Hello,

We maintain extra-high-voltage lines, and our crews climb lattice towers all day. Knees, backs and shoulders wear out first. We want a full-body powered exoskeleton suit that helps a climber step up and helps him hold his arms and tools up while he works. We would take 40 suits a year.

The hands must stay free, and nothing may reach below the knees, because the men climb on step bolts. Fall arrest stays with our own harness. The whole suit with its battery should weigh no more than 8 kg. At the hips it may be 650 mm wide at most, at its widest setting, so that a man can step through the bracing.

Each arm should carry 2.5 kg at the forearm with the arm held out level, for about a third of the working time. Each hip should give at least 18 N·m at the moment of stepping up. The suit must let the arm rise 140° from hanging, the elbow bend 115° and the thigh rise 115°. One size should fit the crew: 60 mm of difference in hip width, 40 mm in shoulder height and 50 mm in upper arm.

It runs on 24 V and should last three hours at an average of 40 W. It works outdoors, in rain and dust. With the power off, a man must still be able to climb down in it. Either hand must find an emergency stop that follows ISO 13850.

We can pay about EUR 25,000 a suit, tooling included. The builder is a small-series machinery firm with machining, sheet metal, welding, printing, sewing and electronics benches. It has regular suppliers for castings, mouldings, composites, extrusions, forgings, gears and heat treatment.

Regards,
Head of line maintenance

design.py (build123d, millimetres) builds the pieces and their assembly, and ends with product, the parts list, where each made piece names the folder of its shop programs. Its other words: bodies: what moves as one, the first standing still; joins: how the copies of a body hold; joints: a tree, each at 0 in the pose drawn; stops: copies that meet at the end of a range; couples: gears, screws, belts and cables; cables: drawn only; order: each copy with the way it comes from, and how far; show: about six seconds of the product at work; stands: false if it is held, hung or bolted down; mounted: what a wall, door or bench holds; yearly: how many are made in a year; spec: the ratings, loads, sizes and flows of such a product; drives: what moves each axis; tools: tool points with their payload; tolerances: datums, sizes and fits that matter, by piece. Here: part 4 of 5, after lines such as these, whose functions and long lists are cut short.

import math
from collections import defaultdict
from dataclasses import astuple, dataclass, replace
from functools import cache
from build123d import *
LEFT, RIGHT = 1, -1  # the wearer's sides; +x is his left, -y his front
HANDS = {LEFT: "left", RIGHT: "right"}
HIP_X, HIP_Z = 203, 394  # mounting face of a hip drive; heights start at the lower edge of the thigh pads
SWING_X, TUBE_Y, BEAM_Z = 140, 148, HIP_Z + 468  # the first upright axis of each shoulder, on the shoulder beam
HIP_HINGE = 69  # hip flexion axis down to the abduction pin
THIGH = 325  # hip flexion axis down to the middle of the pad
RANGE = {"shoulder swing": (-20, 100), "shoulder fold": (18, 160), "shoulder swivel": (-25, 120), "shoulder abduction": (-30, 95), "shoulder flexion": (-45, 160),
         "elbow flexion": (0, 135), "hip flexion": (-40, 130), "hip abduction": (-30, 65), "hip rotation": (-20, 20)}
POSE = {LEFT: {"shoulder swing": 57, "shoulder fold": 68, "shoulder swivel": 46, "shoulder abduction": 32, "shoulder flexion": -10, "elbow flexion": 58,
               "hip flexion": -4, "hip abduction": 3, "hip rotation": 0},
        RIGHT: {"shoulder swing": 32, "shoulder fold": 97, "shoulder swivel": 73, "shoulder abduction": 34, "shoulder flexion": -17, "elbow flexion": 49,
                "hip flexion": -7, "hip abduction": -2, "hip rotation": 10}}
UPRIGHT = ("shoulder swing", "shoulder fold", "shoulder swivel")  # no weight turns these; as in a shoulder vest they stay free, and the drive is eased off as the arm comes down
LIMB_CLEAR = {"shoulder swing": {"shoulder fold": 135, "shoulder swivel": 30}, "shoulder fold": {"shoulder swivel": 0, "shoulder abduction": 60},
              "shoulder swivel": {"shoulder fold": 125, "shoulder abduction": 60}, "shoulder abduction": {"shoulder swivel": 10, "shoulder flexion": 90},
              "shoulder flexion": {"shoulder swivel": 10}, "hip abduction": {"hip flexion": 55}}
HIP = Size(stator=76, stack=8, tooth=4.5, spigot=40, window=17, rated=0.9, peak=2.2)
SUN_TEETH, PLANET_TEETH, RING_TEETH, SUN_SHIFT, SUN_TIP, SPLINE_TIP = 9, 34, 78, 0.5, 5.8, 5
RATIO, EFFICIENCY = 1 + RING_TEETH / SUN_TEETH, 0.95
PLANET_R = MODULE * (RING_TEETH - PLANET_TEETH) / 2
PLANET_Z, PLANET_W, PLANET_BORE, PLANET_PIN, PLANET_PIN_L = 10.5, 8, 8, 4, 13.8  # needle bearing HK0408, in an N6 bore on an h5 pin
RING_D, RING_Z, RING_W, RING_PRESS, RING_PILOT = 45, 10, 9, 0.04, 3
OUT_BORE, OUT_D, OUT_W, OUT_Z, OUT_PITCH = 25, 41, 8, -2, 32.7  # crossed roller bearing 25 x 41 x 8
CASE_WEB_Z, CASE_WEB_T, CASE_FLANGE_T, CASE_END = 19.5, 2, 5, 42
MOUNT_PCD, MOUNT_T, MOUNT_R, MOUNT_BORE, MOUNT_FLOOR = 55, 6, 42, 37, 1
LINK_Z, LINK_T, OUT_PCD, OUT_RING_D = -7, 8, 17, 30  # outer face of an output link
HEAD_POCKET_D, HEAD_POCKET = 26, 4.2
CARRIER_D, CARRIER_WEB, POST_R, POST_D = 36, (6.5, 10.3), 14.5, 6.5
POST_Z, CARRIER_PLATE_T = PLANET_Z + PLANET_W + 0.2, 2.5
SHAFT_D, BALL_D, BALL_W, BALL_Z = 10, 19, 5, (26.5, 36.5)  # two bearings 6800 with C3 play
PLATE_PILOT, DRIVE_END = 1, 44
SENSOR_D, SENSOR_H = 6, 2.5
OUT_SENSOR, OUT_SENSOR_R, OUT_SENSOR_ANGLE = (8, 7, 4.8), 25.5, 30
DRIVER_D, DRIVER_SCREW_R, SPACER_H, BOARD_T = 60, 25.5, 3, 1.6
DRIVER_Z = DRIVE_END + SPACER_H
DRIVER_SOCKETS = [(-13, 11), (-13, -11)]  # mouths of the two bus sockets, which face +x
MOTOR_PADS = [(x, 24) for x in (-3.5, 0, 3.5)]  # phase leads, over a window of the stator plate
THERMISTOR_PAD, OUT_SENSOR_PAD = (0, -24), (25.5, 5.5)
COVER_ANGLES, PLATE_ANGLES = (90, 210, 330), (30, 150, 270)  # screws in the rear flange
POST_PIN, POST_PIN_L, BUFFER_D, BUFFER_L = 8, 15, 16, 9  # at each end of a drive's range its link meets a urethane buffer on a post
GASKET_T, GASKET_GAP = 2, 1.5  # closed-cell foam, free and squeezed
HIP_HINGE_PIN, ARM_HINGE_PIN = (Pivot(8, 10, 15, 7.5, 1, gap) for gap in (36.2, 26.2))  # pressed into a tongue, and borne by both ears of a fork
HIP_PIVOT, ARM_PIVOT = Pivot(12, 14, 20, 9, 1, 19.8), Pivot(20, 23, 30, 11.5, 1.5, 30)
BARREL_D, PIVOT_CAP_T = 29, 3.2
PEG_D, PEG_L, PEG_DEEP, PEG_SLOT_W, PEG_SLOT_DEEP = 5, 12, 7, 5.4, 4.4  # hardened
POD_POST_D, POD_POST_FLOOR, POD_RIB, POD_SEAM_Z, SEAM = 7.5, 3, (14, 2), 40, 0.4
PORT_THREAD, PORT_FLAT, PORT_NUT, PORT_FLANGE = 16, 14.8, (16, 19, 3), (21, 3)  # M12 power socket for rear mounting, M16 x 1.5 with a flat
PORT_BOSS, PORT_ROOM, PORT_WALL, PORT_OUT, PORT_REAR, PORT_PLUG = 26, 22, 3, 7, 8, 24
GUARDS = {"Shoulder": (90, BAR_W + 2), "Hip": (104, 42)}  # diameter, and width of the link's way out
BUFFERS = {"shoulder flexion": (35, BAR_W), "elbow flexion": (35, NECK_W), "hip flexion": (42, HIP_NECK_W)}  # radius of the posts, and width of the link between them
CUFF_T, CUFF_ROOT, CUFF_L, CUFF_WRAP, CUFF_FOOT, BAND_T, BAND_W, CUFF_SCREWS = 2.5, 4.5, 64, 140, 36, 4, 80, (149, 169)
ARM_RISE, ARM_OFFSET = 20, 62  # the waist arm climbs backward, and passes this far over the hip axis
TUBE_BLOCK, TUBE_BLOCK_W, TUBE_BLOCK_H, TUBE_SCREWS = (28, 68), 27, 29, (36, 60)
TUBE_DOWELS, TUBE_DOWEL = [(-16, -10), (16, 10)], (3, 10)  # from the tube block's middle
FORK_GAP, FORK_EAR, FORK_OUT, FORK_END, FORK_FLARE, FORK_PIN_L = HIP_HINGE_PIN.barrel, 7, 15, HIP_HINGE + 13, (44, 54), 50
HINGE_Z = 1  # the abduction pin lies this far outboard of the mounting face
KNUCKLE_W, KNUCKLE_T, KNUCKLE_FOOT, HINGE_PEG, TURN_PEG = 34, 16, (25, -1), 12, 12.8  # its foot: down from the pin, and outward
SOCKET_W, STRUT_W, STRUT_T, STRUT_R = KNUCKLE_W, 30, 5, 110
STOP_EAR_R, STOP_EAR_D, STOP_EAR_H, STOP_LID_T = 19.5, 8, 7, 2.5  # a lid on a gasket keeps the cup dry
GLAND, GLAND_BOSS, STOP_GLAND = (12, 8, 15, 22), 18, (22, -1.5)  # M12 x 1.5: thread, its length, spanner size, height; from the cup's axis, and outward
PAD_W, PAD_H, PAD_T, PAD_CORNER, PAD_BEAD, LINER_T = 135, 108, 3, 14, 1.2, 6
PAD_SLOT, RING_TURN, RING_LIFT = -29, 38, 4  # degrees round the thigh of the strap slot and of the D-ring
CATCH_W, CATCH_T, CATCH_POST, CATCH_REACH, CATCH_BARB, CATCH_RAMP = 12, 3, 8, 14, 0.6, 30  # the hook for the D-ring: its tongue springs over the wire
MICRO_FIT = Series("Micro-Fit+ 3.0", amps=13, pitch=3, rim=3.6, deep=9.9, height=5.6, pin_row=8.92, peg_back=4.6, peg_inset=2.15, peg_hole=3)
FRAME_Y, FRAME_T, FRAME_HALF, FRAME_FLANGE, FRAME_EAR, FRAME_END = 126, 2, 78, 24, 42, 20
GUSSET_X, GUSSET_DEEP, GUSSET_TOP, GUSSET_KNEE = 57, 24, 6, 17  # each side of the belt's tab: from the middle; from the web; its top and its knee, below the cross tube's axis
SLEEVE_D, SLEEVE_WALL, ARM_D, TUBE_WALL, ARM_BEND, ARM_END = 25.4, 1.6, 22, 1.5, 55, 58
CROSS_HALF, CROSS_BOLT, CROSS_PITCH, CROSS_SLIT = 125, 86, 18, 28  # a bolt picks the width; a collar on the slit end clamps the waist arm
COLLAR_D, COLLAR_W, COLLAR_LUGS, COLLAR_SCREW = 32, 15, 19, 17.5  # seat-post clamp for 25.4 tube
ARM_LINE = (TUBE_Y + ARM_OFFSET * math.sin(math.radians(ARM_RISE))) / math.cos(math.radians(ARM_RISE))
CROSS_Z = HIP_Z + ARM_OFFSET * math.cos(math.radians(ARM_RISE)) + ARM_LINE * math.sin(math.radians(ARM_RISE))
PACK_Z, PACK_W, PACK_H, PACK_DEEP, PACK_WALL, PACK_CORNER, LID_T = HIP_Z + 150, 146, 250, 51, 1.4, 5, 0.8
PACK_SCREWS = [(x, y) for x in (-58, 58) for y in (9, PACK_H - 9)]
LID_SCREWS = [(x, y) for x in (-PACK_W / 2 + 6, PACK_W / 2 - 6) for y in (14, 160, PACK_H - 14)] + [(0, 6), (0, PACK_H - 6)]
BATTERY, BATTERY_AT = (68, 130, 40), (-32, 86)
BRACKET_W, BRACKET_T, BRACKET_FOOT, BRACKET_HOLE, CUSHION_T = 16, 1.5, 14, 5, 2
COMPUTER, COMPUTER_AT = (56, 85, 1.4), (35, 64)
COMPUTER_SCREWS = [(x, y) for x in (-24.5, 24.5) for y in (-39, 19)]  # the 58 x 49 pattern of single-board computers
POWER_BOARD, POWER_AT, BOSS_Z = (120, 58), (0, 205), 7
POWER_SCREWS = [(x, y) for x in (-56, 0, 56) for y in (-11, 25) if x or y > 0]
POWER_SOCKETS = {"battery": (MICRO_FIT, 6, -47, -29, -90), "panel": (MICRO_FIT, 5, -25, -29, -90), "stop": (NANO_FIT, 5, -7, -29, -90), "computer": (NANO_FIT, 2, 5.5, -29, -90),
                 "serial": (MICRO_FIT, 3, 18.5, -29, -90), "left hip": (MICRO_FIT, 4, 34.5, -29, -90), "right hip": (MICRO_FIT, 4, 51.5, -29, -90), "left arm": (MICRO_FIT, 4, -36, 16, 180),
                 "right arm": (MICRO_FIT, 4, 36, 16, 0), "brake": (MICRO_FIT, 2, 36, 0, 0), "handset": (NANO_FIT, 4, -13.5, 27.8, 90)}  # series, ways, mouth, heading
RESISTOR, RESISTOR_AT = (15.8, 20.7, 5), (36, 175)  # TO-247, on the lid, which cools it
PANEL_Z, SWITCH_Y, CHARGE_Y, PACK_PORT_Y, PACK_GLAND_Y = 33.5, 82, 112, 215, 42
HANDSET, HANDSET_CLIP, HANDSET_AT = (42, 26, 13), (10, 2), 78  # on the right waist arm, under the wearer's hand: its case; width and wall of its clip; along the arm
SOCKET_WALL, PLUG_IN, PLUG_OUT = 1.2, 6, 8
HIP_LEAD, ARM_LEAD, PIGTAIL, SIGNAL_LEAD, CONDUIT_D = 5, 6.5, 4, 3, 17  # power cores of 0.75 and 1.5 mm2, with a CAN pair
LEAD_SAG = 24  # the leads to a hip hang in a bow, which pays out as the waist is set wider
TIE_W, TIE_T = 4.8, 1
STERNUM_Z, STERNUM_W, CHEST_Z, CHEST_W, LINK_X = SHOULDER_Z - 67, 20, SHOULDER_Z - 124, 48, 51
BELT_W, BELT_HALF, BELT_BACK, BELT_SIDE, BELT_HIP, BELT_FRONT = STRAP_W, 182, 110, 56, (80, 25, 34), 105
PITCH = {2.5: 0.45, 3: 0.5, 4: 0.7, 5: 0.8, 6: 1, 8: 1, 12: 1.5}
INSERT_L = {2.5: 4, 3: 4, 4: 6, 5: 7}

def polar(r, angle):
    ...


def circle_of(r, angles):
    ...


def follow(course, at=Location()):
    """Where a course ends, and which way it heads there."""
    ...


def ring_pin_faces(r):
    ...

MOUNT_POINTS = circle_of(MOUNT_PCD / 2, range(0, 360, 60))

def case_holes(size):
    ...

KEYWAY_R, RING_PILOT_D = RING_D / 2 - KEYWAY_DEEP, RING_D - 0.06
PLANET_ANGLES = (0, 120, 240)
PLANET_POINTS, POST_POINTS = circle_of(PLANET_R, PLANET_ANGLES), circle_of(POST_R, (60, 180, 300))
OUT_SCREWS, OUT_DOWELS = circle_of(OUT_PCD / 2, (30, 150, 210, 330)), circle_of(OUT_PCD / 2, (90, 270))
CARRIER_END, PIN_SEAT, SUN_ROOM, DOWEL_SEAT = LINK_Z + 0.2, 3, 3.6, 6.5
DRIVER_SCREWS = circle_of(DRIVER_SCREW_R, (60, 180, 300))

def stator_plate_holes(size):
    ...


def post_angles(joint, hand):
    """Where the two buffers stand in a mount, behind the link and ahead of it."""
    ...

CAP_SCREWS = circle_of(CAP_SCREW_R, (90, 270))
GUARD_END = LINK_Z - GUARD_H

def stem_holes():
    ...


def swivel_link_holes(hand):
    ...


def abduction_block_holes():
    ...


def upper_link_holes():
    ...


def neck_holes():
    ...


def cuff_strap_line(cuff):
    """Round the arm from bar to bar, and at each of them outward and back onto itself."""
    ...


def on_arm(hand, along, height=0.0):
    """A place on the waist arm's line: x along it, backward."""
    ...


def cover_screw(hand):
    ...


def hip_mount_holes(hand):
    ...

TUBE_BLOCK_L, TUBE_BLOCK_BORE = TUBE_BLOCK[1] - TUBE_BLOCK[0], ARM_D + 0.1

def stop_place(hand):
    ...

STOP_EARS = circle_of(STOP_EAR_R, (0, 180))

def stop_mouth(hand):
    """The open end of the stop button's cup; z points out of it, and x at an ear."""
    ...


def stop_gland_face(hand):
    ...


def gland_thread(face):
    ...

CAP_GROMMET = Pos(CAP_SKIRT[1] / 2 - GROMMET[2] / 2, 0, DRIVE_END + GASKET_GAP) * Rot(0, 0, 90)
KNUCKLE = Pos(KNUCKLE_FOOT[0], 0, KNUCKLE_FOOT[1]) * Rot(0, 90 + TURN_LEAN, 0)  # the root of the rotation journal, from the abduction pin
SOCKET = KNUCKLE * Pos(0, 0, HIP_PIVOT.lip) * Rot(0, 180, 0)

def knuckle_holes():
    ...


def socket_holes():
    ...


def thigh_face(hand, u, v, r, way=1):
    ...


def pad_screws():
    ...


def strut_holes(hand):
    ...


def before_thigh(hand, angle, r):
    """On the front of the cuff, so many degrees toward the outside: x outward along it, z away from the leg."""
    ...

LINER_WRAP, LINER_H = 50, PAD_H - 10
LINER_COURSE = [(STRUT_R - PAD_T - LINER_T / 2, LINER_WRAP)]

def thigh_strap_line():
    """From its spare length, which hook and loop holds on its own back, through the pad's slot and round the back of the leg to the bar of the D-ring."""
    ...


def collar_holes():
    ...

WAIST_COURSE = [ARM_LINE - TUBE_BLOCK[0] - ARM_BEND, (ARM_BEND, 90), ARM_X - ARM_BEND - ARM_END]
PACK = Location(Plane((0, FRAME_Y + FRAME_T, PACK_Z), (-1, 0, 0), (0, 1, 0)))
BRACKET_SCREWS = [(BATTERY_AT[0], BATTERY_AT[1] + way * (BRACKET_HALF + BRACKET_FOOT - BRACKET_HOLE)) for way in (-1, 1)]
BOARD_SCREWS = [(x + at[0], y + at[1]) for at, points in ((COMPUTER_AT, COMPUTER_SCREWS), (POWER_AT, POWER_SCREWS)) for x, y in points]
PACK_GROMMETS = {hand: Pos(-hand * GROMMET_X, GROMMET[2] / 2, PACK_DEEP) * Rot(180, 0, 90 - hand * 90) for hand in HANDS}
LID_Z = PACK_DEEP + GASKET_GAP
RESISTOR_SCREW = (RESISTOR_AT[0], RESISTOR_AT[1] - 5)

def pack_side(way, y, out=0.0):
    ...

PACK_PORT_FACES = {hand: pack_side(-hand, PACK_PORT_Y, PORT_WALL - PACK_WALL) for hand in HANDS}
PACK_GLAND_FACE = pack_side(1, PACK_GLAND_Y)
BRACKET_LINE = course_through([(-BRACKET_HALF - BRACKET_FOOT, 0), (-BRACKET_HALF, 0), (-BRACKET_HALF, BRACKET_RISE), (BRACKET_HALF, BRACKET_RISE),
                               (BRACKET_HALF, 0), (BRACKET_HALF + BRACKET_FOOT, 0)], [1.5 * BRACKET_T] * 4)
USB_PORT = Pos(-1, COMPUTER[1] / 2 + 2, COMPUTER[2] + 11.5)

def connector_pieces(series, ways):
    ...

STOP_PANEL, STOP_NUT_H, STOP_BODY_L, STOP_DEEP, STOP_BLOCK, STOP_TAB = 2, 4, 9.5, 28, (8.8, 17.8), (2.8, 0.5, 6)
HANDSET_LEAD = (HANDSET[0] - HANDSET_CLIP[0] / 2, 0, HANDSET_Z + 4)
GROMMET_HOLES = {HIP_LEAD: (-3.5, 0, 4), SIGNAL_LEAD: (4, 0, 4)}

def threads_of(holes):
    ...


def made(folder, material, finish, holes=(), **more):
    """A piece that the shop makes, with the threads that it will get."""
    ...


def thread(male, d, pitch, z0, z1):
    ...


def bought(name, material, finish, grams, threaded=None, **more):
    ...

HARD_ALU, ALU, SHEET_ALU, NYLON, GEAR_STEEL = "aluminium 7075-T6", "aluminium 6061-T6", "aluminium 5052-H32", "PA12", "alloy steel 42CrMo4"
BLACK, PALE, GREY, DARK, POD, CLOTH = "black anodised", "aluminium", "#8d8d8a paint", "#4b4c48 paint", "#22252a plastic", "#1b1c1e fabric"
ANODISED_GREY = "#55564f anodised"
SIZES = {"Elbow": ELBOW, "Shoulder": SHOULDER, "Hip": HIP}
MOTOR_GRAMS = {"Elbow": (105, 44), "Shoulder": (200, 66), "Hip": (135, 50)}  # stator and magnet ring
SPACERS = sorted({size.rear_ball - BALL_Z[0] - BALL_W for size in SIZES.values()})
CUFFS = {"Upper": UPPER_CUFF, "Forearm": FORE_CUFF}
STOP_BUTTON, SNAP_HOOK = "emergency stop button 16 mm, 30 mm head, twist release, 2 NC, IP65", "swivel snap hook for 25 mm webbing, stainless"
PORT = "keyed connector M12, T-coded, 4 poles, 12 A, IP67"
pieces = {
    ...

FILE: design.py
    "Board spacer": bought("spacer sleeve 2.7 x 5 x 3", "pa6", "white plastic", 0.05),
    "Stop buffer": bought("urethane buffer sleeve 8 x 16 x 9, 90 Shore A", "TPU", "amber plastic", 1.6),
    "Bearing shim": bought("laminated shim ring 37.5 x 40.8 x 0.2, peels by 0.025", "stainless steel 304", "bright steel", 0.3),
    "Grease shield": made("grease_shield", "PET", "white plastic"),
    "Output magnet": bought("diametral ring magnet 30 x 36 x 3.5, sintered N42SH, 1.3 T, nickel plated", "neodymium", "nickel", 8.2),
    "Output sensor": bought("potted side-shaft Hall angle sensor 10 x 7 x 4.8, 15 to 200 mT, chip in its nose, 3.3 V, PWM, with its lead", "epoxy", "black plastic", 0.5),
    "Buffer post": made("buffer_post", HARD_ALU, PALE),
    "Guard pad": made("guard_pad", "foam", CLOTH),
    "Stop gasket": made("stop_gasket", "foam", "black rubber"),
    "Pod gasket": made("pod_gasket", "foam", "black rubber"),
    "Cap gasket": made("cap_gasket", "foam", "black rubber"),
    "Lid gasket": made("lid_gasket", "foam", "black rubber"),
    "Beam end": made("beam_end", HARD_ALU, BLACK),
    "Beam pin": bought("slotted spring pin ISO 8752 4 x 24, sold over size", "spring steel", "blackened spring steel", 1.4),
    "Inner link": made("inner_link", HARD_ALU, BLACK),
    "Outer link": made("outer_link", HARD_ALU, BLACK),
    "Pivot cap": made("pivot_cap", HARD_ALU, BLACK),
    "Arm cap": made("arm_cap", HARD_ALU, BLACK),
    "Abduction block": made("abduction_block", HARD_ALU, BLACK, abduction_block_holes()),
    "Upper link": made("upper_link", HARD_ALU, PALE, upper_link_holes()),
    "Link clamp": made("link_clamp", ALU, PALE),
    "Forearm neck": made("forearm_neck", SHEET_ALU, PALE, neck_holes()),
    "Forearm link": made("forearm_link", ALU, BLACK),
    "Elbow cap": made("elbow_cap", NYLON, POD),
    "Bush": bought("flanged plain bush 8 x 10 x 7.5, flange 15, plastic", "filled pa6 with solid lubricant", "dark grey plastic", 0.45),
    "Hip bush": bought("flanged plain bush 12 x 14 x 9, flange 20, plastic", "filled pa6 with solid lubricant", "dark grey plastic", 0.7),
    "Arm bush": bought("flanged plain bush 20 x 23 x 11.5, flange 30, plastic", "filled pa6 with solid lubricant", "dark grey plastic", 2.2),
    "Star knob": bought("star knob 32, M5x16 stud, DIN 6336", "pa6, glass-filled", "black plastic", 12, (True, 5, 0.8, 0, -16)),
    "Port socket": bought(PORT + ", socket for rear mounting M16 x 1.5, with O-ring and four leads", "pa6", "black plastic", 5,
                          threads=[thread(True, PORT_THREAD, 1.5, 0, PORT_OUT), thread(False, 12, 1, 0, PORT_OUT)]),
    "Port plug": bought(PORT + ", moulded plug with a sleeve for 17 mm conduit", "pa6", "black plastic", 7, (True, 12, 1, 0, PORT_OUT)),
    "Port nut": bought("lock nut M16 x 1.5 for a panel socket", "pa6", "black plastic", 0.5, (False, PORT_THREAD, 1.5, 0, PORT_NUT[2])),
    "Tube block": made("tube_block", ALU, GREY),
    "Hip cap": made("hip_cap", NYLON, "#8d8d8a plastic"),
    "Hip hub": made("hip_hub", HARD_ALU, ANODISED_GREY),
    "Hip knuckle": made("hip_knuckle", HARD_ALU, ANODISED_GREY, knuckle_holes()),
    "Strut socket": made("strut_socket", HARD_ALU, ANODISED_GREY, socket_holes()),
    "Thigh liner": made("thigh_liner", "foam", CLOTH),
    "Thigh strap": made("thigh_strap", "fabric", CLOTH),
    "D-ring": bought("welded D-ring 50 x 4, stainless", "stainless steel 304", "polished steel", 16),
    "Back frame": made("back_frame", SHEET_ALU, "black paint"),
    "Tab gusset": made("tab_gusset", SHEET_ALU, "black paint"),
    "Shoulder beam": made("shoulder_beam", ALU, "black paint"),
    "Cross tube": made("cross_tube", ALU, "black paint"),
    "Waist arm": made("waist_arm", ALU, GREY),
    "Tube collar": bought("seat-post clamp collar 25.4 x 15, for an M6 screw", "aluminium", BLACK, 13, threads=threads_of(collar_holes())),
    "Pack housing": made("pack_housing", NYLON, POD, [gland_thread(PACK_GLAND_FACE)]),
    "Pack lid": made("pack_lid", SHEET_ALU, "#22252a paint"),
    "Battery": bought("lithium-ion battery pack 7S2P 24 V 5 Ah, 20 A, with protection board and thermistor", "lithium-ion cells", "blue plastic", 690),
    "Battery bracket": made("battery_bracket", SHEET_ALU, PALE),
    "Battery cushion": made("battery_cushion", "silicone", "grey rubber"),
    "Power board": made("power_board", "FR4", "green"),
    "Computer": bought("single-board computer 85 x 56, 5 V 4 W, with heat sink and inertial sensor", "FR4", "green", 52),
    "Serial adapter": bought("USB to TTL serial adapter, 3.3 V", "ABS", "blue plastic", 6),
    "Stop button body": bought(STOP_BUTTON, "pa6", "black plastic", 5, (True, 16, 1, -9.5, -0.5)),
    "Stop button head": bought(STOP_BUTTON, "pa6", "red plastic", 6),
    "Stop button nut": bought(STOP_BUTTON, "pa6", "grey plastic", 1.5, (False, 16, 1, -5.9, -2)),
    "Stop button contacts": bought(STOP_BUTTON, "pa6", "grey plastic", 5),
    "Stop lid": made("stop_lid", NYLON, "#8d8d8a plastic"),
    "Cable gland": bought("cable gland M12 x 1.5, cable 2 to 5 mm, nylon, IP68, with sealing ring", "pa6", "black plastic", 3.9, (True, GLAND[0], PITCH[GLAND[0]], 0, -GLAND[1])),
    "Handset": bought("handlebar remote with 22 mm clip, CAN, 5 V, IP65: start and reset key, two assist keys, five-lamp battery gauge, buzzer", "ABS", "black plastic", 28),
    "Main switch": {"bought": "SWITCH rocker"},
    "Charge socket": {"bought": "JACK 5.5x2.1"},
    "Charge socket nut": {"bought": "ISO4035 M8x1"},
    "Switch boot": bought("splash cover for a 21 x 15 rocker switch", "silicone", "black rubber", 0.8),
    "Charge cap": bought("sealing plug for a 5.5 mm charge socket", "silicone", "black rubber", 0.4),
    "Brake resistor": bought("thick-film power resistor TO-247, 4.7 ohm, 100 W, insulated", "ceramic and epoxy", "black plastic", 3.5),
    "Resistor nut": {"bought": "ISO4032 M3"},
    "Grommet": bought("split grommet 16 x 9 for leads of 5 and 3 mm", "rubber EPDM", "black rubber", 0.9),
    "Cable tie": bought("cable tie 4.8 mm, weatherproof", "pa6", "black plastic", 0.6, flexible=True),
    "Back pad": made("back_pad", "foam", CLOTH),
    "Shoulder liner": made("shoulder_liner", "foam", CLOTH),
    "Lumbar pad": made("lumbar_pad", "foam", CLOTH),
    "Waist belt": made("waist_belt", "fabric", CLOTH),
    "Shoulder strap": made("shoulder_strap", "fabric", CLOTH),
    "Sternum strap": made("sternum_strap", "fabric", CLOTH),
    "Side strap": made("side_strap", "fabric", "#a87c22 fabric"),
    "Loop tab": made("loop_tab", "fabric", CLOTH),
    "Tag": made("tag", "fabric", "#e8b820 fabric"),
    "Chest link": bought("oval snap link 60 x 5 with a bridged gate, anodised", "aluminium", "polished steel", 13),
    "Strap loop": bought("rectangular wire loop 25 x 3, stainless", "stainless steel 304", "polished steel", 5),
    "Hook eye": bought(SNAP_HOOK, "stainless steel 304", "polished steel", 6),
    "Hook": bought(SNAP_HOOK, "stainless steel 304", "polished steel", 9),
    "Hook gate": bought(SNAP_HOOK, "stainless spring steel 301", "polished steel", 0.3, flexible=True),
    "Strap slider": bought("strap slider 38 mm, acetal", "pom", "#2e3034 plastic", 3),
    "Side slider": bought("strap slider 25 mm, acetal", "pom", "#2e3034 plastic", 1.6),
    "Sternum slider": bought("strap slider 20 mm, acetal", "pom", "#2e3034 plastic", 1.4),
    "Lock nut": {"bought": "ISO10511 M4"},
    "Washer": {"bought": "ISO7089 M4"},
}
for kind, size in SIZES.items():
    motor = f"frameless outer-rotor brushless motor {size.stator} x {size.stack}, 24 V, {size.rated} N m at one-third duty, 8 A peak, with thermistor"
    pieces |= {f"{kind} drive case": made(f"{kind.lower()}_drive_case", HARD_ALU, BLACK, case_holes(size)),
               f"{kind} rotor hub": made(f"{kind.lower()}_rotor_hub", HARD_ALU, PALE),
               f"{kind} stator plate": made(f"{kind.lower()}_stator_plate", HARD_ALU, BLACK, stator_plate_holes(size)),
               f"{kind} stator": bought(motor, "electrical steel and copper", "copper", MOTOR_GRAMS[kind][0]),
               f"{kind} magnet ring": bought(motor, "steel and neodymium", "blackened steel", MOTOR_GRAMS[kind][1])}
for length in SPACERS:
    pieces[f"Rotor spacer {length:g}"] = bought(f"precision shaft spacer 10.1 x 12.5 x {length:g}", "aluminium", PALE, round(0.12 * length, 1))
for kind in CUFFS:
    pieces |= {f"{kind} cuff": made(f"{kind.lower()}_cuff", NYLON, POD), f"{kind} band": made(f"{kind.lower()}_band", "foam", CLOTH),
               f"{kind} cuff strap": made(f"{kind.lower()}_cuff_strap", "fabric", CLOTH)}
for kind in GUARDS:
    pieces[f"{kind} guard"] = made(f"{kind.lower()}_guard", NYLON, POD)
for kind, width, grams in (("Belt", BELT_W, 5.5), ("Sternum", STERNUM_W, 2)):
    pieces |= {f"{kind} buckle {half}": bought(f"side-release buckle {width} mm, acetal, black", "pom", "#2e3034 plastic", grams) for half in ("socket", "plug")}
for hand, side in HANDS.items():
    pieces |= {f"Shoulder mount {side}": made(f"shoulder_mount_{side}", HARD_ALU, BLACK),
               f"Shoulder shell {side}": made(f"shoulder_shell_{side}", NYLON, POD),
               f"Swivel stem {side}": made(f"swivel_stem_{side}", HARD_ALU, BLACK, stem_holes()),
               f"Swivel link {side}": made(f"swivel_link_{side}", HARD_ALU, BLACK, swivel_link_holes(hand)),
               f"Elbow link {side}": made(f"elbow_link_{side}", HARD_ALU, PALE),
               f"Elbow shell {side}": made(f"elbow_shell_{side}", NYLON, POD),
               f"Hip mount {side}": made(f"hip_mount_{side}", HARD_ALU, ANODISED_GREY, hip_mount_holes(hand)),
               f"Hip cover {side}": made(f"hip_cover_{side}", NYLON, "#8d8d8a plastic", [gland_thread(stop_gland_face(hand))]),
               f"Thigh strut {side}": made(f"thigh_strut_{side}", HARD_ALU, DARK, strut_holes(hand)),
               f"Thigh pad {side}": made(f"thigh_pad_{side}", NYLON, "#55564f plastic"),
               f"Shoulder pad {side}": made(f"shoulder_pad_{side}", "fabric", CLOTH),
               f"Chest strap {side}": made(f"chest_strap_{side}", "fabric", CLOTH)}


# ================================================================ assembly
places, bodies = defaultdict(list), defaultdict(list, trunk=[])
joins, joints, stops, couples, drives, tools, cables, order = [], [], [], [], [], [], [], []
X, Y, Z = Vector(1, 0, 0), Vector(0, 1, 0), Vector(0, 0, 1)


def way_of(frame, direction):
    return tuple((frame * Pos(direction)).position - frame.position)


def join(how, first, *others):
    joins.extend([first, other, how] for other in others)


class Bench:
    """Collects the steps in which copies go onto one sub-assembly."""

    def __init__(self, name=None, body="trunk"):
        self.name, self.body, self.steps = name, body, [] if name else order

    def place(self, piece, at, body=None):
        places[piece].append(at)
        bodies[body or self.body].append(copy := f"{piece}-{len(places[piece])}")
        return copy

    def step(self, copies, frame, way=Z, travel=60):
        """The copies come in along `way` of that frame."""
        self.steps.append({"put": list(copies), **({"from": way_of(frame, way), "travel": travel} if self.steps else {})})

    def put(self, piece, at, way=Z, travel=60, body=None):
        self.step([copy := self.place(piece, at, body)], at, way, travel)
        return copy

    def put_all(self, piece, frames, way=Z, travel=60, body=None):
        copies = [self.place(piece, at, body) for at in frames]
        self.step(copies, frames[0], way, travel)
        return copies

    def thread(self, piece, at):
        """Webbing that is threaded through its fittings and then sewn."""
        self.steps.append({"put": [copy := self.place(piece, at)], "in_place": "threaded"})
        return copy

    def screws(self, kind, m, length, frames, body=None, travel=None):
        piece = f"{kind} screw M{m}x{length}"
        pieces[piece] = {"bought": f"{dict(Cap='ISO4762', Button='ISO7380', Sunk='ISO10642')[kind]} M{m}x{length}"}
        return self.put_all(piece, frames, Z, travel or length + 10, body)

    def pins(self, d, length, frames, into, way=Z, body=None):
        pieces[piece := f"Pin {d}x{length}"] = bought(f"hardened dowel pin ISO 8734 {d} x {length}", "bearing steel 100Cr6, 60 HRC", "ground steel", round(0.0061 * d * d * length, 1))
        copies = self.put_all(piece, frames, way, length + 5, body)
        join("press", into, *copies)
        return copies

    def inserts(self, m, frames, into):
        pieces[piece := f"Insert M{m}"] = {"bought": f"INSERT M{m}x{INSERT_L[m]}"}
        join("press", into, *self.put_all(piece, frames, Z, 12))  # knurled, and set with heat

    def take(self, other, frame, way=Z, travel=80):
        order.append({"group": other.name, "steps": other.steps})
        self.step([f"@{other.name}"], frame, way, travel)


def spots(frame, points, z=0.0, flip=False):
    return [frame * Pos(x, y, z) * Rot(180 * flip, 0, 0) for x, y in points]


def hinge(name, on, moves, frame, axis=Z, **more):
    joints.append({"name": name, "type": "hinge", "on": on, "moves": moves, "at": tuple(frame.position), "axis": way_of(frame, axis), **more})


def limb_joint(joint, hand, on, moves, frame, axis, between=None):
    """One of the nine axes of a side; those that the wearer moves end at a stop."""
    name, limits = f"{HANDS[hand]} {joint}", [end - POSE[hand][joint] for end in RANGE[joint]]
    hinge(name, on, moves, frame, axis, range=limits)
    if between:
        stops.extend({"joint": name, "at": end, "between": between} for end in limits)
        if joint not in UPRIGHT:
            joints[-1]["holds_by"] = "hand"  # the wearer's limb, strapped into its cuff, moves and holds it
    if joint in LIMB_CLEAR:
        joints[-1]["after"] = {f"{HANDS[hand]} {other}": angle - POSE[hand][other] for other, angle in LIMB_CLEAR[joint].items()}
    return name


def cable(d, *through, finish="black rubber"):
    """Each station is a body, a frame, and the cable's point and heading in that frame."""
    cables.append({"d": d, "finish": finish, "through": [[body, tuple((frame * Pos(*point)).position), way_of(frame, Vector(*way).normalized())] for body, frame, point, way in through]})


def hanging(start, between, end):
    """The stations of a conduit from plug to plug, through places where it hangs free."""
    line = [at.position for at in (start[1] * Pos(0, 0, PORT_PLUG), *(at for _, at in between), end[1] * Pos(0, 0, PORT_PLUG))]
    free = [(body, Location(), here, (here - before).normalized() + (after - here).normalized()) for (body, _), before, here, after in zip(between, line, line[1:], line[2:])]
    return [(*start, (0, 0, PORT_PLUG), (0, 0, 1)), *free, (*end, (0, 0, PORT_PLUG), (0, 0, -1))]


def fit_connector(bench, board, at, series, ways, used=True):
    """A keyed socket on a board, with the plug of its lead. Gives the place where the lead starts."""
    name, (header, plug) = f"keyed connector {series.name}, {ways} ways, {series.amps} A", connector_pieces(series, ways)
    pieces[header], pieces[plug] = bought(name + ", board header", "pa6", "black plastic", ways * 0.3), bought(name + ", cable plug", "pa6", "black plastic", ways * 0.3)
    join("solder", board, socket := bench.put(header, at, Z, 10))
    if used:
        join("press", socket, bench.put(plug, at, X, PLUG_IN + 0.5))  # it slides in and its latch holds it
    return at * Pos(PLUG_OUT, 0, series.height / 2)

def build_drive(joint, hand, kind, at, turn, fixed, moving, peak, speed, leads=1):
    """One drive, ready to bolt on. Its output stands turned by `turn`. Gives its bench, its carrier and the ends of its leads."""
    size, name = SIZES[kind], f"{HANDS[hand]} {joint}"
    rotor, out = f"{name} rotor", at * Rot(0, 0, turn)

    gears = Bench(f"{name} carrier", moving)
    carrier = gears.put("Planet carrier", out)
    pins = gears.put_all("Planet pin", spots(out, PLANET_POINTS, CARRIER_WEB[1] - PIN_SEAT))
    join("press", carrier, *pins)
    planets = []
    for number, angle in enumerate(PLANET_ANGLES, 1):
        body = f"{name} planet {number}"
        centre = at * Pos(*polar(PLANET_R, turn + angle), PLANET_Z) * Rot(0, 0, (turn + angle) * (1 - RING_TEETH / PLANET_TEETH))
        wheel = Bench(body, body)
        planets.append((body, centre, wheel.put("Planet gear", centre)))
        cup, needles = (wheel.place(f"Needle bearing {part}", centre * Pos(0, 0, PLANET_W / 2), on) for part, on in (("cup", body), ("needles", moving)))
        wheel.step([cup, needles], centre, Z, 12)
        join("press", planets[-1][2], cup)
        gears.take(wheel, at, Z, 20)
    gears.put("Carrier plate", out * Pos(0, 0, POST_Z))
    gears.screws("Sunk", 3, 8, spots(out, POST_POINTS, POST_Z + CARRIER_PLATE_T))

    spun = at * Rot(0, 0, 180 / SUN_TEETH + turn * RATIO)
    bell = Bench(rotor, rotor)
    hub = bell.put(f"{kind} rotor hub", spun)
    magnets, sun = bell.put(f"{kind} magnet ring", spun), bell.put("Sun gear", spun * Pos(0, 0, PLANET_Z), -Z, 25)
    join("glue", hub, magnets, sun, bell.put("Encoder magnet", spun * Pos(0, 0, size.end - SENSOR_H)))

    motor = Bench(f"{name} motor", fixed)
    plate = motor.put(f"{kind} stator plate", at)
    for z, way in zip((BALL_Z[0], size.rear_ball), (-Z, Z)):
        outer, inner = motor.place("Rotor bearing outer ring", at * Pos(0, 0, z)), motor.place("Rotor bearing inner ring", at * Pos(0, 0, z), rotor)
        motor.step([outer, inner], at, way, 20)
        join("press", plate, outer)
        join("press", hub, inner)
        if way == -Z:  # the shaft is pressed in against a sleeve on the rear inner ring, so that no ball takes the force
            motor.put(f"Rotor spacer {size.rear_ball - z - BALL_W:g}", at * Pos(0, 0, z + BALL_W), Z, 30, rotor)
    join("glue", plate, stator := motor.put(f"{kind} stator", at, -Z, 25))
    motor.take(bell, at, -Z, 30)
    join("snap", hub, motor.put("Circlip", spun * Pos(0, 0, size.rear_ball + BALL_W), Z, 10, rotor))

    drive = Bench(f"{name} drive", fixed)
    case = drive.put(f"{kind} drive case", at)
    for face in ring_pin_faces(KEYWAY_R + 0.1):
        join("press", case, drive.put("Spring pin", at * Location(face), Z, 9))
    ring = drive.put("Ring gear", at * Pos(0, 0, RING_Z))
    drive.put("Bearing shim", at * Pos(0, 0, OUT_Z + OUT_W), -Z, 15)
    outer, inner = drive.place("Output bearing outer ring", at * Pos(0, 0, OUT_Z)), drive.place("Output bearing inner ring", out * Pos(0, 0, OUT_Z), moving)
    drive.step([outer, inner], at, -Z, 15)
    join("press", case, ring, outer)
    sensor = at * Rot(0, 0, OUT_SENSOR_ANGLE) * Pos(OUT_SENSOR_R, 0)
    join("glue", case, drive.put("Output sensor", sensor, -Z, 10))
    drive.take(gears, at, Z, 55)  # with 2 g of synthetic EP gear grease, for life
    join("glue", case, drive.put("Grease shield", at * Pos(0, 0, CASE_WEB_Z + CASE_WEB_T), Z, 35))
    drive.take(motor, at, Z, 40)
    drive.screws("Cap", 2.5, 6, spots(at, circle_of(size.bolt_r, PLATE_ANGLES), size.end))
    drive.put_all("Board spacer", spots(at, DRIVER_SCREWS, size.end))
    card = Bench(f"{name} driver", fixed)
    board = card.put("Driver board", at * Pos(0, 0, DRIVER_Z + size.more))
    ends = [fit_connector(card, board, socket, MICRO_FIT, 4, k < leads) for k, socket in enumerate(spots(at, DRIVER_SOCKETS[::-1 if size is HIP else hand], DRIVER_Z + size.more + BOARD_T))]
    drive.take(card, at, Z, 20)
    drive.screws("Cap", 2.5, 8, spots(at, DRIVER_SCREWS, DRIVER_Z + size.more + BOARD_T))
    for (x, y), d, colour in (*((pad, 1.3, colour) for pad, colour in zip(MOTOR_PADS, ("red", "yellow", "blue"))), (THERMISTOR_PAD, 1, "white")):
        cable(d, (fixed, at, (x, y, size.stator_z + size.stack / 2), (0, 0, 1)), (fixed, at, (x, y, DRIVER_Z + size.more), (0, 0, 1)), finish=f"{colour} plastic")
    beside, top = size.tube / 2 + SIGNAL_LEAD / 2 + 0.6, DRIVER_Z + size.more + BOARD_T
    way_in = (fixed, at * CAP_GROMMET, GROMMET_HOLES[SIGNAL_LEAD], (0, 1, 0.5)) if size is HIP else (fixed, at, (DRIVER_D / 2 + 2, OUT_SENSOR_PAD[1], top + 3.5), (-1, 0, 0.5))
    cable(SIGNAL_LEAD, (fixed, sensor, (OUT_SENSOR[0] / 2, 0, -OUT_SENSOR[2] / 2), (1, -0.5, 0)), (fixed, at, (*polar(35.5, OUT_SENSOR_ANGLE - 12), 3), (0.6, -0.8, 1)),
          (fixed, at, (*polar(beside, 8), CASE_WEB_Z), (0, -0.1, 1)), (fixed, at, (*polar(beside, 6), size.end - 3), (0, 0, 1)), way_in, (fixed, at, (*OUT_SENSOR_PAD, top), (-1, 0, -1)))

    axis = -hand * Z
    limb_joint(joint, hand, fixed, moving, at, axis)
    for body, centre, planet in planets:
        hinge(body, moving, body, centre, axis)
        couples.append({"follows": body, "drive": name, "ratio": -RING_TEETH / PLANET_TEETH, "between": [planet, ring]})
    hinge(rotor, fixed, rotor, at * Pos(0, 0, size.stator_z), axis)
    couples.append({"follows": rotor, "drive": name, "ratio": RATIO, "between": [sun, planets[0][2]]})
    drives.append({"joint": name, "by": [stator, magnets], "rated": round(size.rated * RATIO * EFFICIENCY, 1),
                   "peak": min(peak, round(size.peak * RATIO * EFFICIENCY)), "speed": round(math.degrees(speed)), "brake": False})
    return drive, carrier, ends


def bolt_drive(bench, drive, mount, at, joint, hand):
    """A mount gets its two buffers, and then its drive."""
    posts = spots(at, circle_of(BUFFERS[joint][0], post_angles(joint, hand)), 0, True)
    join("press", bench.put(mount, at), *(pins := bench.put_all("Buffer post", posts, Z, POST_PIN_L)))
    for pin, post in zip(pins, posts):
        join("glue", pin, bench.put("Stop buffer", post * Pos(0, 0, MOUNT_T), Z, 15))
    bench.take(drive, at, Z, 30)
    bench.screws("Sunk", 3, 12, spots(at, MOUNT_POINTS, -MOUNT_T, True))


def bolt_output(bench, link, carrier, out):
    """A link, built aside, goes onto a drive's output."""
    ring = Bench(f"{link.name} ring", link.body)
    join("glue", ring.put("Output ring", out * Pos(0, 0, LINK_Z)), ring.put("Output magnet", out * Pos(0, 0, LINK_Z + 0.1), Z, 8))
    bench.take(ring, out, -Z, 15)
    bench.pins(4, 12, spots(out, OUT_DOWELS, CARRIER_END + DOWEL_SEAT - 0.2, True), carrier, Z, link.body)
    bench.take(link, out, -Z, 30)
    bench.screws("Cap", 4, 12, spots(out, OUT_SCREWS, LINK_Z - LINK_T + HEAD_POCKET, True), link.body)


def fit_guard(bench, kind, out, body):
    guard = bench.put(f"{kind} guard", out, -Z, 15, body)
    bench.screws("Sunk", 3, 8, spots(out, CAP_SCREWS, GUARD_END, True), body)
    return guard


def fit_bushes(bench, piece, pivot, into, middle, way=1):
    """Two bushes, to each side of a frame; in a fork, way -1 turns their flanges to face each other."""
    for flip in (0, 180):
        join("press", into, bench.put(piece, middle * Rot(flip, 0, 0) * Pos(0, 0, way * pivot.barrel / 2), Z, pivot.length + 2))


def cap_journal(bench, piece, pivot, root, body, screw=12):
    bench.put(piece, end := root * Pos(0, 0, pivot.journal), Z, 10, body)
    bench.screws("Sunk", 5, screw, [end * Pos(0, 0, PIVOT_CAP_T)], body)


def fit_ports(bench, frames, way_in):
    """The sockets go in through the shell's open side, and are tightened from outside."""
    for at in frames:
        bench.steps.append({"put": [bench.place("Port socket", at)], "path": [way_of(at, -(PORT_WALL + PORT_OUT + 8) * Z), way_in]})
        bench.put("Port nut", at, Z, 12)


def fit_cuff(bench, kind, link):
    cuff, shell = CUFFS[kind], f"{kind} cuff-{len(places[f'{kind} cuff'])}"
    round_arm = link * cuff.at * Rot(0, -90, 0)  # x toward the link
    join("tie", bench.thread(f"{kind} cuff strap", round_arm * cuff_strap_line(cuff)[0]), shell)
    band = bench.put(f"{kind} band", round_arm * Rot(0, 0, 185) * Pos(cuff.r - BAND_T / 2, 0) * Rot(0, 0, 90), Z, BAND_W + 10)
    join("glue", shell, band)  # only padding; hook and loop, so that it peels off the cuff's screws


def side_frame(hand):
    """x down, z outward."""
    return Location(Plane((0, 0, 0), (0, 0, -1), (hand, 0, 0)))


def build_frame():
    frame = trunk.put("Back frame", Location())
    gussets = trunk.put_all("Tab gusset", [Location(Plane.YZ.offset(hand * GUSSET_X - FRAME_T / 2)) for hand in HANDS], X, 50)
    beam, cross = trunk.put("Shoulder beam", Pos(0, TUBE_Y, BEAM_Z), X, 300), trunk.put("Cross tube", Pos(0, TUBE_Y, CROSS_Z), X, 250)
    join("weld", frame, beam, cross, *gussets)  # TIG
    join("weld", cross, *gussets)


def fit_waist_arm(hand, at):
    """A bolt through one of its holes picks the width; the collar then clamps it, and friction carries the hip drive's reaction."""
    seat = Location(Plane((hand * (CROSS_HALF - COLLAR_W / 2), TUBE_Y, CROSS_Z), (0, 0, -1), (1, 0, 0)))
    collar, arm = trunk.put("Tube collar", seat, hand * Z, 20), trunk.put("Waist arm", at, -Y, 100)
    bolt = Pos(hand * CROSS_BOLT, TUBE_Y, CROSS_Z) * Rot(ARM_RISE, 0, 0)
    trunk.screws("Button", 4, 35, [bolt * Pos(0, 0, SLEEVE_D / 2)])
    trunk.put("Lock nut", bolt * Rot(180, 0, 0) * Pos(0, 0, SLEEVE_D / 2), Z, 15)
    trunk.screws("Cap", 6, 20, [seat * collar_holes()[0].places[0]])  # 9 N m
    join("clamp", "Cross tube-1", collar, arm)
    return arm


def build_pack():
    """Gives the ends of the leads on the power board."""
    pack = Bench("pack")
    housing = pack.put("Pack housing", PACK)
    pack.inserts(4, spots(PACK, PACK_SCREWS, 0, True), housing)
    pack.inserts(3, spots(PACK, LID_SCREWS, LID_Z) + spots(PACK, BRACKET_SCREWS, BOSS_Z), housing)
    pack.inserts(2.5, spots(PACK, BOARD_SCREWS, BOSS_Z), housing)
    fit_ports(pack, [PACK * Location(face) for face in PACK_PORT_FACES.values()], way_of(PACK, 50 * Z))
    pack.put("Cable gland", gland := PACK * Location(PACK_GLAND_FACE), Z, 12)
    computer = PACK * Pos(*COMPUTER_AT, BOSS_Z)
    host = pack.put("Computer", computer)
    pack.screws("Cap", 2.5, 6, spots(computer, COMPUTER_SCREWS, COMPUTER[2]))
    join("press", host, pack.put("Serial adapter", computer * USB_PORT, Y, 12))  # the springs of the USB socket grip it
    card, board_at = Bench("power board"), PACK * Pos(*POWER_AT, BOSS_Z)
    board = card.put("Power board", board_at)
    ends = {name: fit_connector(card, board, board_at * Pos(x, y, BOARD_T) * Rot(0, 0, heading), series, ways) for name, (series, ways, x, y, heading) in POWER_SOCKETS.items()}
    pack.take(card, PACK, Z, 50)
    pack.screws("Cap", 2.5, 6, spots(board_at, POWER_SCREWS, BOARD_T))
    rocker, charge = (PACK * Location(pack_side(1, y)) for y in (SWITCH_Y, CHARGE_Y))
    join("snap", housing, switch := pack.put("Main switch", rocker, Z, 25))
    join("press", switch, pack.put("Switch boot", rocker, Z, 10))
    jack = pack.put("Charge socket", charge, Z, 20)
    pack.put("Charge socket nut", charge * Pos(0, 0, -PACK_WALL - 4), -Z, 14)
    join("press", jack, pack.put("Charge cap", charge, Z, 10))
    battery = PACK * Pos(*BATTERY_AT, PACK_WALL)
    pack.put("Battery", battery)
    clamp = Bench("battery clamp")
    bracket = clamp.put("Battery bracket", PACK * Pos(*BATTERY_AT, BOSS_Z + BRACKET_T / 2) * Location(Plane((0, 0, 0), (0, 1, 0), (1, 0, 0))) * BRACKET_LINE[0])
    join("glue", bracket, clamp.put("Battery cushion", battery * Pos(0, 0, BATTERY[2] - CUSHION_T * 0.15), -Z))
    pack.take(clamp, PACK)
    pack.screws("Button", 3, 6, spots(PACK, BRACKET_SCREWS, BOSS_Z + BRACKET_T))
    trunk.take(pack, PACK)
    trunk.screws("Button", 4, 8, spots(PACK, PACK_SCREWS, -FRAME_T, True))

    lead = lambda name: ("trunk", ends[name], (0, 0, 0), (1, 0, 0))
    inside = lambda point, way: ("trunk", PACK, point, way)
    wall, top = PACK_W / 2, BATTERY_AT[1] + BATTERY[1] / 2
    cable(4, lead("battery"), inside((-54, top, 12), (-0.3, -1, 0)), finish="red plastic")
    tabs = [(wall - 17, SWITCH_Y + aside, PANEL_Z) for aside in (3.5, -3.5)]
    terminals = [(wall - 13, CHARGE_Y + aside, PANEL_Z) for aside in (2, -2)]
    for k, (tab, way, colour) in enumerate(zip((*tabs, *terminals), (2, 1, -1, -2), ("red", "red", "orange", "black"))):  # the plug's middle way is empty
        cable(1.6, ("trunk", ends["panel"], (0, way * MICRO_FIT.pitch, 0), (1, 0, 0)), inside((-6, 162 - 2 * k, 22), (1, -0.3, 0.6)), inside((22 - 2 * k, 136, PANEL_Z), (0, -1, 0)),
              inside((22 - 2 * k, tab[1] + 14, tab[2]), (0, -1, 0)), inside(tab, (1, 0, 0)), finish=f"{colour} plastic")
    cable(2.5, lead("brake"), inside((57, 196, 20), (0.2, -1, 0.6)), inside((44, 178, 32), (-1, -0.5, 0.4)), inside((18, 184, 38), (-0.5, 1, 0.2)), inside((25, 206, 45), (1, 0.2, 0.2)),
          inside((RESISTOR_AT[0], RESISTOR_AT[1] + RESISTOR[1] / 2 + 4, LID_Z - RESISTOR[2] / 2), (0, -1, 0)), finish="white plastic")
    cable(2.5, lead("computer"), inside((7, 140, 24), (0, -1, 0.2)), inside((10.5, 60, 28), (0, -1, 0)), inside((10.5, 48, BOSS_Z + COMPUTER[2] + 8.5), (0, 0, -1)), finish="red plastic")
    cable(2.5, lead("serial"), ("trunk", computer * USB_PORT, (0, 34, 0), (0, -1, 0)))
    cable(SIGNAL_LEAD, lead("handset"), inside((-7, 246.5, 15), (1, 0, 0.6)), inside((18, 241, 28), (1, -0.1, 0)), inside((56, 236, 19), (0.8, -1, -0.2)), inside((67, 200, 17), (0, -1, 0)),
          inside((67, 100, 19), (0, -1, 0)), inside((52, 58, 26), (-0.4, -1, 0.3)), ("trunk", gland, (0, 0, -GLAND[1]), (0, 0, 1)), finish="blue plastic")
    return ends


def close_pack():
    """The lid goes on when all leads are plugged in."""
    for at in PACK_GROMMETS.values():
        join("glue", "Pack housing-1", trunk.put("Grommet", PACK * at, -Z, 15))
    join("glue", "Pack housing-1", trunk.put("Lid gasket", PACK * Pos(0, 0, PACK_DEEP), Z, 10))
    lid, at = Bench("lid"), PACK * Pos(0, 0, LID_Z)
    lid.put("Pack lid", at)
    lid.put("Brake resistor", at * Pos(*RESISTOR_AT), -Z, 10)  # on heat-sink paste
    lid.screws("Button", 3, 10, spots(at, [RESISTOR_SCREW], LID_T))  # with sealant under its head
    lid.put("Resistor nut", at * Pos(*RESISTOR_SCREW, -RESISTOR[2]) * Rot(180, 0, 0), Z, 10)
    trunk.take(lid, PACK, Z, 20)
    trunk.screws("Button", 3, 6, spots(at, LID_SCREWS, LID_T))


def build_hip(hand, lead, stop_lead):
    side, pose = HANDS[hand], POSE[hand]
    crank, knuckle_body, thigh = f"{side} hip crank", f"{side} hip knuckle", f"{side} thigh"
    at = Pos(hand * HIP_X, 0, HIP_Z) * side_frame(hand)
    out = at * Rot(0, 0, -hand * pose["hip flexion"])
    swung = out * Pos(HIP_HINGE, 0, HINGE_Z) * Rot(0, -pose["hip abduction"], 0)
    foot = swung * KNUCKLE
    turned = foot * Rot(0, 0, hand * pose["hip rotation"]) * KNUCKLE.inverse()
    socket_at = turned * SOCKET
    cuff = turned * Pos(-HIP_HINGE, 0, 0) * side_frame(hand).inverse() * Pos(hand * (KNUCKLE_T / 2 - STRUT_R), -STRUT_W / 2, -THIGH)

    leg = Bench(f"{side} thigh", thigh)
    socket = leg.put("Strut socket", socket_at)
    fit_bushes(leg, "Hip bush", HIP_PIVOT, socket, socket_at * Pos(0, 0, -HIP_PIVOT.barrel / 2))
    leg.put(f"Thigh strut {side}", cuff, hand * X, 20)
    leg.screws("Button", 4, 10, [cuff * place for place in strut_holes(hand)[0].places])
    pad = leg.put(f"Thigh pad {side}", cuff, Y, 20)
    for u, v in pad_screws():
        leg.screws("Button", 4, 8, [cuff * Location(thigh_face(hand, u, v, STRUT_R - PAD_T + 0.3, -1))])
    ring = leg.place("D-ring", ring_at := cuff * Location(before_thigh(hand, RING_TURN, STRUT_R + RING_LIFT)))
    leg.steps.append({"put": [ring], "path": [way_of(ring_at, -(CATCH_REACH + 3) * X), way_of(ring_at, 20 * Z)]})
    strap = leg.thread("Thigh strap", cuff * Rot(0, 90 - hand * 90, 0) * thigh_strap_line()[0])
    liner = leg.put("Thigh liner", cuff * Rot(0, 0, -90 - LINER_WRAP / 2) * Pos(LINER_COURSE[0][0], 0) * Rot(0, 0, 90), Z, PAD_H + 10)
    join("glue", pad, liner)
    join("tie", strap, pad, ring)
    join("snap", pad, ring)

    knee = Bench(knuckle_body, knuckle_body)
    knuckle = knee.put("Hip knuckle", foot)
    turn_peg, = knee.pins(PEG_D, PEG_L, [foot * knuckle_holes()[2].places[0] * Pos(0, 0, -PEG_DEEP)], knuckle)
    fork = Bench(crank, crank)
    hub = fork.put("Hip hub", out)
    fit_bushes(fork, "Bush", HIP_HINGE_PIN, hub, out * Pos(HIP_HINGE, 0, HINGE_Z) * Rot(90, 0, 0), -1)
    fork.take(knee, swung, X, 40)
    across = swung * Rot(90, 0, 0) * Pos(0, 0, -FORK_PIN_L / 2)
    fork.pins(HIP_HINGE_PIN.d, FORK_PIN_L, [across], knuckle, Z, knuckle_body)
    swing_peg, = fork.pins(PEG_D, FORK_PIN_L, [across * Pos(HINGE_PEG, 0)], knuckle, Z, knuckle_body)

    drive_at = at * Rot(0, 0, 180)
    drive, carrier, (end, _) = build_drive("hip flexion", hand, "Hip", drive_at, 180 - hand * pose["hip flexion"], "trunk", crank, 20, 5)
    pod = Bench(f"{side} hip")
    bolt_drive(pod, drive, f"Hip mount {side}", at, "hip flexion", hand)
    bolt_output(pod, fork, carrier, out)
    pod.take(leg, foot, Z, 30)
    cap_journal(pod, "Pivot cap", HIP_PIVOT, foot, knuckle_body)
    fit_guard(pod, "Hip", out, crank)

    line = at * on_arm(hand, TUBE_BLOCK[0], TUBE_BLOCK_W / 2)
    tube = line * Rot(-90, 0, 0)
    waist_arm, handset = fit_waist_arm(hand, tube), tube * Pos(HANDSET_AT - TUBE_BLOCK[0], 0) * Rot(180, 0, 0)
    if hand == RIGHT:
        join("clamp", waist_arm, trunk.put("Handset", handset, -X, 100))
    trunk.put("Tube block", line * Location(Plane((TUBE_BLOCK_L / 2, 0, 0), (0, 0, 1), (hand, 0, 0))) * Pos(0, 0, -TUBE_BLOCK_L / 2), hand * -Z, 50)
    trunk.take(pod, line, hand * -Y, 70)
    trunk.pins(*TUBE_DOWEL, [at * place * Pos(0, 0, -TUBE_DOWEL[1]) for place in hip_mount_holes(hand)[2].places], f"Hip mount {side}-1")
    trunk.screws("Button", 5, 35, [at * on_arm(hand, along, TUBE_BLOCK_H) for along in TUBE_SCREWS])
    shell, mouth, gland = Bench(f"{side} hip cover"), at * stop_mouth(hand), at * Location(stop_gland_face(hand))
    shell.inserts(3, spots(at, [cover_screw(hand)], 0, True), cover := shell.put(f"Hip cover {side}", at))
    shell.inserts(2.5, spots(mouth, STOP_EARS), cover)
    shell.put("Cable gland", gland, Z, 12)
    button = at * stop_place(hand)
    shell.step([shell.place(f"Stop button {part}", button) for part in ("body", "head")], button, Z, 20)
    for part in ("nut", "contacts"):
        shell.put(f"Stop button {part}", button, -Z, 40)
    hatch = Bench(f"{side} stop lid")
    join("glue", hatch.put("Stop lid", mouth), hatch.put("Stop gasket", mouth * Pos(0, 0, GASKET_GAP - GASKET_T), -Z, 8))
    shell.take(hatch, mouth, Z, 10)
    shell.screws("Cap", 2.5, 8, spots(mouth, STOP_EARS, GASKET_GAP + STOP_LID_T))
    trunk.take(shell, at, Z, 60)
    trunk.screws("Sunk", 3, 10, spots(at, [cover_screw(hand)], -MOUNT_T, True))
    lid = Bench(f"{side} hip cap")
    cap = lid.put("Hip cap", drive_at)
    join("glue", cap, lid.put("Grommet", drive_at * CAP_GROMMET, -Z, 15))
    join("glue", f"Hip stator plate-{len(places['Hip stator plate'])}", trunk.put("Cap gasket", drive_at * Pos(0, 0, DRIVE_END), Z, 25))
    trunk.take(lid, drive_at, Z, 25)
    trunk.screws("Cap", 2.5, 10, spots(drive_at, circle_of(HIP.bolt_r, COVER_ANGLES), DRIVE_END + POD_POST_FLOOR))

    limb_joint("hip abduction", hand, crank, knuckle_body, swung, -Y, [swing_peg, hub])
    limb_joint("hip rotation", hand, knuckle_body, thigh, foot, hand * Z, [socket, turn_peg])

    # Both leads leave the pack's lower edge and hang under the waist arm. Along it x of these frames points down, and z toward the hip.
    corner, down = ARM_LINE - TUBE_BLOCK[0], Location(Plane((0, 0, 0), (0, 0, -hand), (-1, 0, 0)))
    under = [tube * follow(course) * down for course in ([WAIST_COURSE[0], (ARM_BEND, 90), 16], [WAIST_COURSE[0], (ARM_BEND, 45)], [corner - ARM_BEND - 12])]
    for tie in under[::2]:
        trunk.steps.append({"put": [copy := trunk.place("Cable tie", tie)], "in_place": "tied"})
        join("tie", copy, waist_arm)

    def to_hip(start, d, inside, over, aside):
        grommet = PACK * PACK_GROMMETS[hand]
        x, behind = (grommet * Pos(*GROMMET_HOLES[d])).position.X, Pos(0, FRAME_Y + FRAME_EAR + d, CROSS_Z + over)
        return [("trunk", start, (0, 0, 0), (1, 0, 0)), *(("trunk", PACK, *station) for station in inside), ("trunk", PACK, (-x, 25, PACK_DEEP - 4), (0, -1, 0)),
                ("trunk", grommet, GROMMET_HOLES[d], (0, hand, 0)), ("trunk", behind, (x + hand * 30, 0, -LEAD_SAG), (hand, 0, -0.2)), ("trunk", behind, (hand * (FRAME_HALF + 10), 0, -LEAD_SAG / 2), (hand, 0, 0.4)),
                ("trunk", behind, (hand * (CROSS_HALF - 5), -4, -10), (hand, -0.35, -0.35)),
                *(("trunk", tie, (*polar((ARM_D + d) / 2 + 0.1, hand * aside), 0), (0, 0, 1)) for tie in under)]

    on_mount, under_block = at * on_arm(hand, 0, HIP_LEAD / 2 + 0.5), -hand * (TUBE_BLOCK_W + HIP_LEAD + 1) / 2
    cable(HIP_LEAD, *to_hip(lead, HIP_LEAD, [((42 - 10 * hand, 142, 32), (-0.3, -1, 0.8)), ((22 - 12 * hand, 95, 46), (-0.4, -1, 0))], 0, -7),
          ("trunk", on_mount, (TUBE_BLOCK[1] - 2, under_block, 0), (-1, 0, 0)), ("trunk", on_mount, (40, under_block, 0.5), (-1, 0, 0.1)), ("trunk", drive_at, (51, -3.5, 22), (0.2, 0, 1)),
          ("trunk", drive_at, (51, -3.5, 37), (-0.2, 0, 1)), ("trunk", drive_at * CAP_GROMMET, GROMMET_HOLES[HIP_LEAD], (0, 1, 0.35)), ("trunk", drive_at, (22, -8, 53), (-1, -0.2, 0)),
          ("trunk", end, (0, 0, 0), (-1, 0, 0)))
    cable(SIGNAL_LEAD, *to_hip(stop_lead * Pos(0, hand * SIGNAL_LEAD / 2), SIGNAL_LEAD, [((2 - 2 * hand, 157, 24), (0.6, -0.5, 1)), ((10 - 3 * hand, 125, 45), (0, -1, 0.1))], 5, 12),
          ("trunk", gland, (0, 0, GLAND[3] + 4), (0, 0, -1)), ("trunk", gland, (0, 0, -GLAND[1]), (0, 0, -1)))
    for block, colour in ((1, "yellow"), (-1, "white")):  # a pair of cores to each contact block
        for way in (1, -1):
            tab = (block * STOP_BLOCK[0] / 2, way * (STOP_BLOCK[1] / 2 - 0.8 * STOP_TAB[0]), -STOP_DEEP - STOP_TAB[2])
            cable(1, ("trunk", gland, (0, 0, -GLAND[1]), (0, 0, -1)), ("trunk", button, (tab[0] - 4, 0.6 * tab[1], tab[2] - 1), (1, 0.5 * way, -0.3)), ("trunk", button, tab, (0.8, 0.4 * way, 1)), finish=f"{colour} plastic")
    if hand == RIGHT:  # the handset's lead runs back on top of the waist arm
        wall = PACK * Location(PACK_GLAND_FACE)
        cable(SIGNAL_LEAD, ("trunk", wall, (0, 0, -GLAND[1]), (0, 0, 1)), ("trunk", wall, (0, 0, GLAND[3] + 4), (0, 0, 1)),
              *(("trunk", tie, (-(ARM_D + SIGNAL_LEAD) / 2 - TIE_T - 0.2, 0, 0), (0, 0, 1)) for tie in under[:2]), ("trunk", handset, HANDSET_LEAD, (-1, 0, 0)))
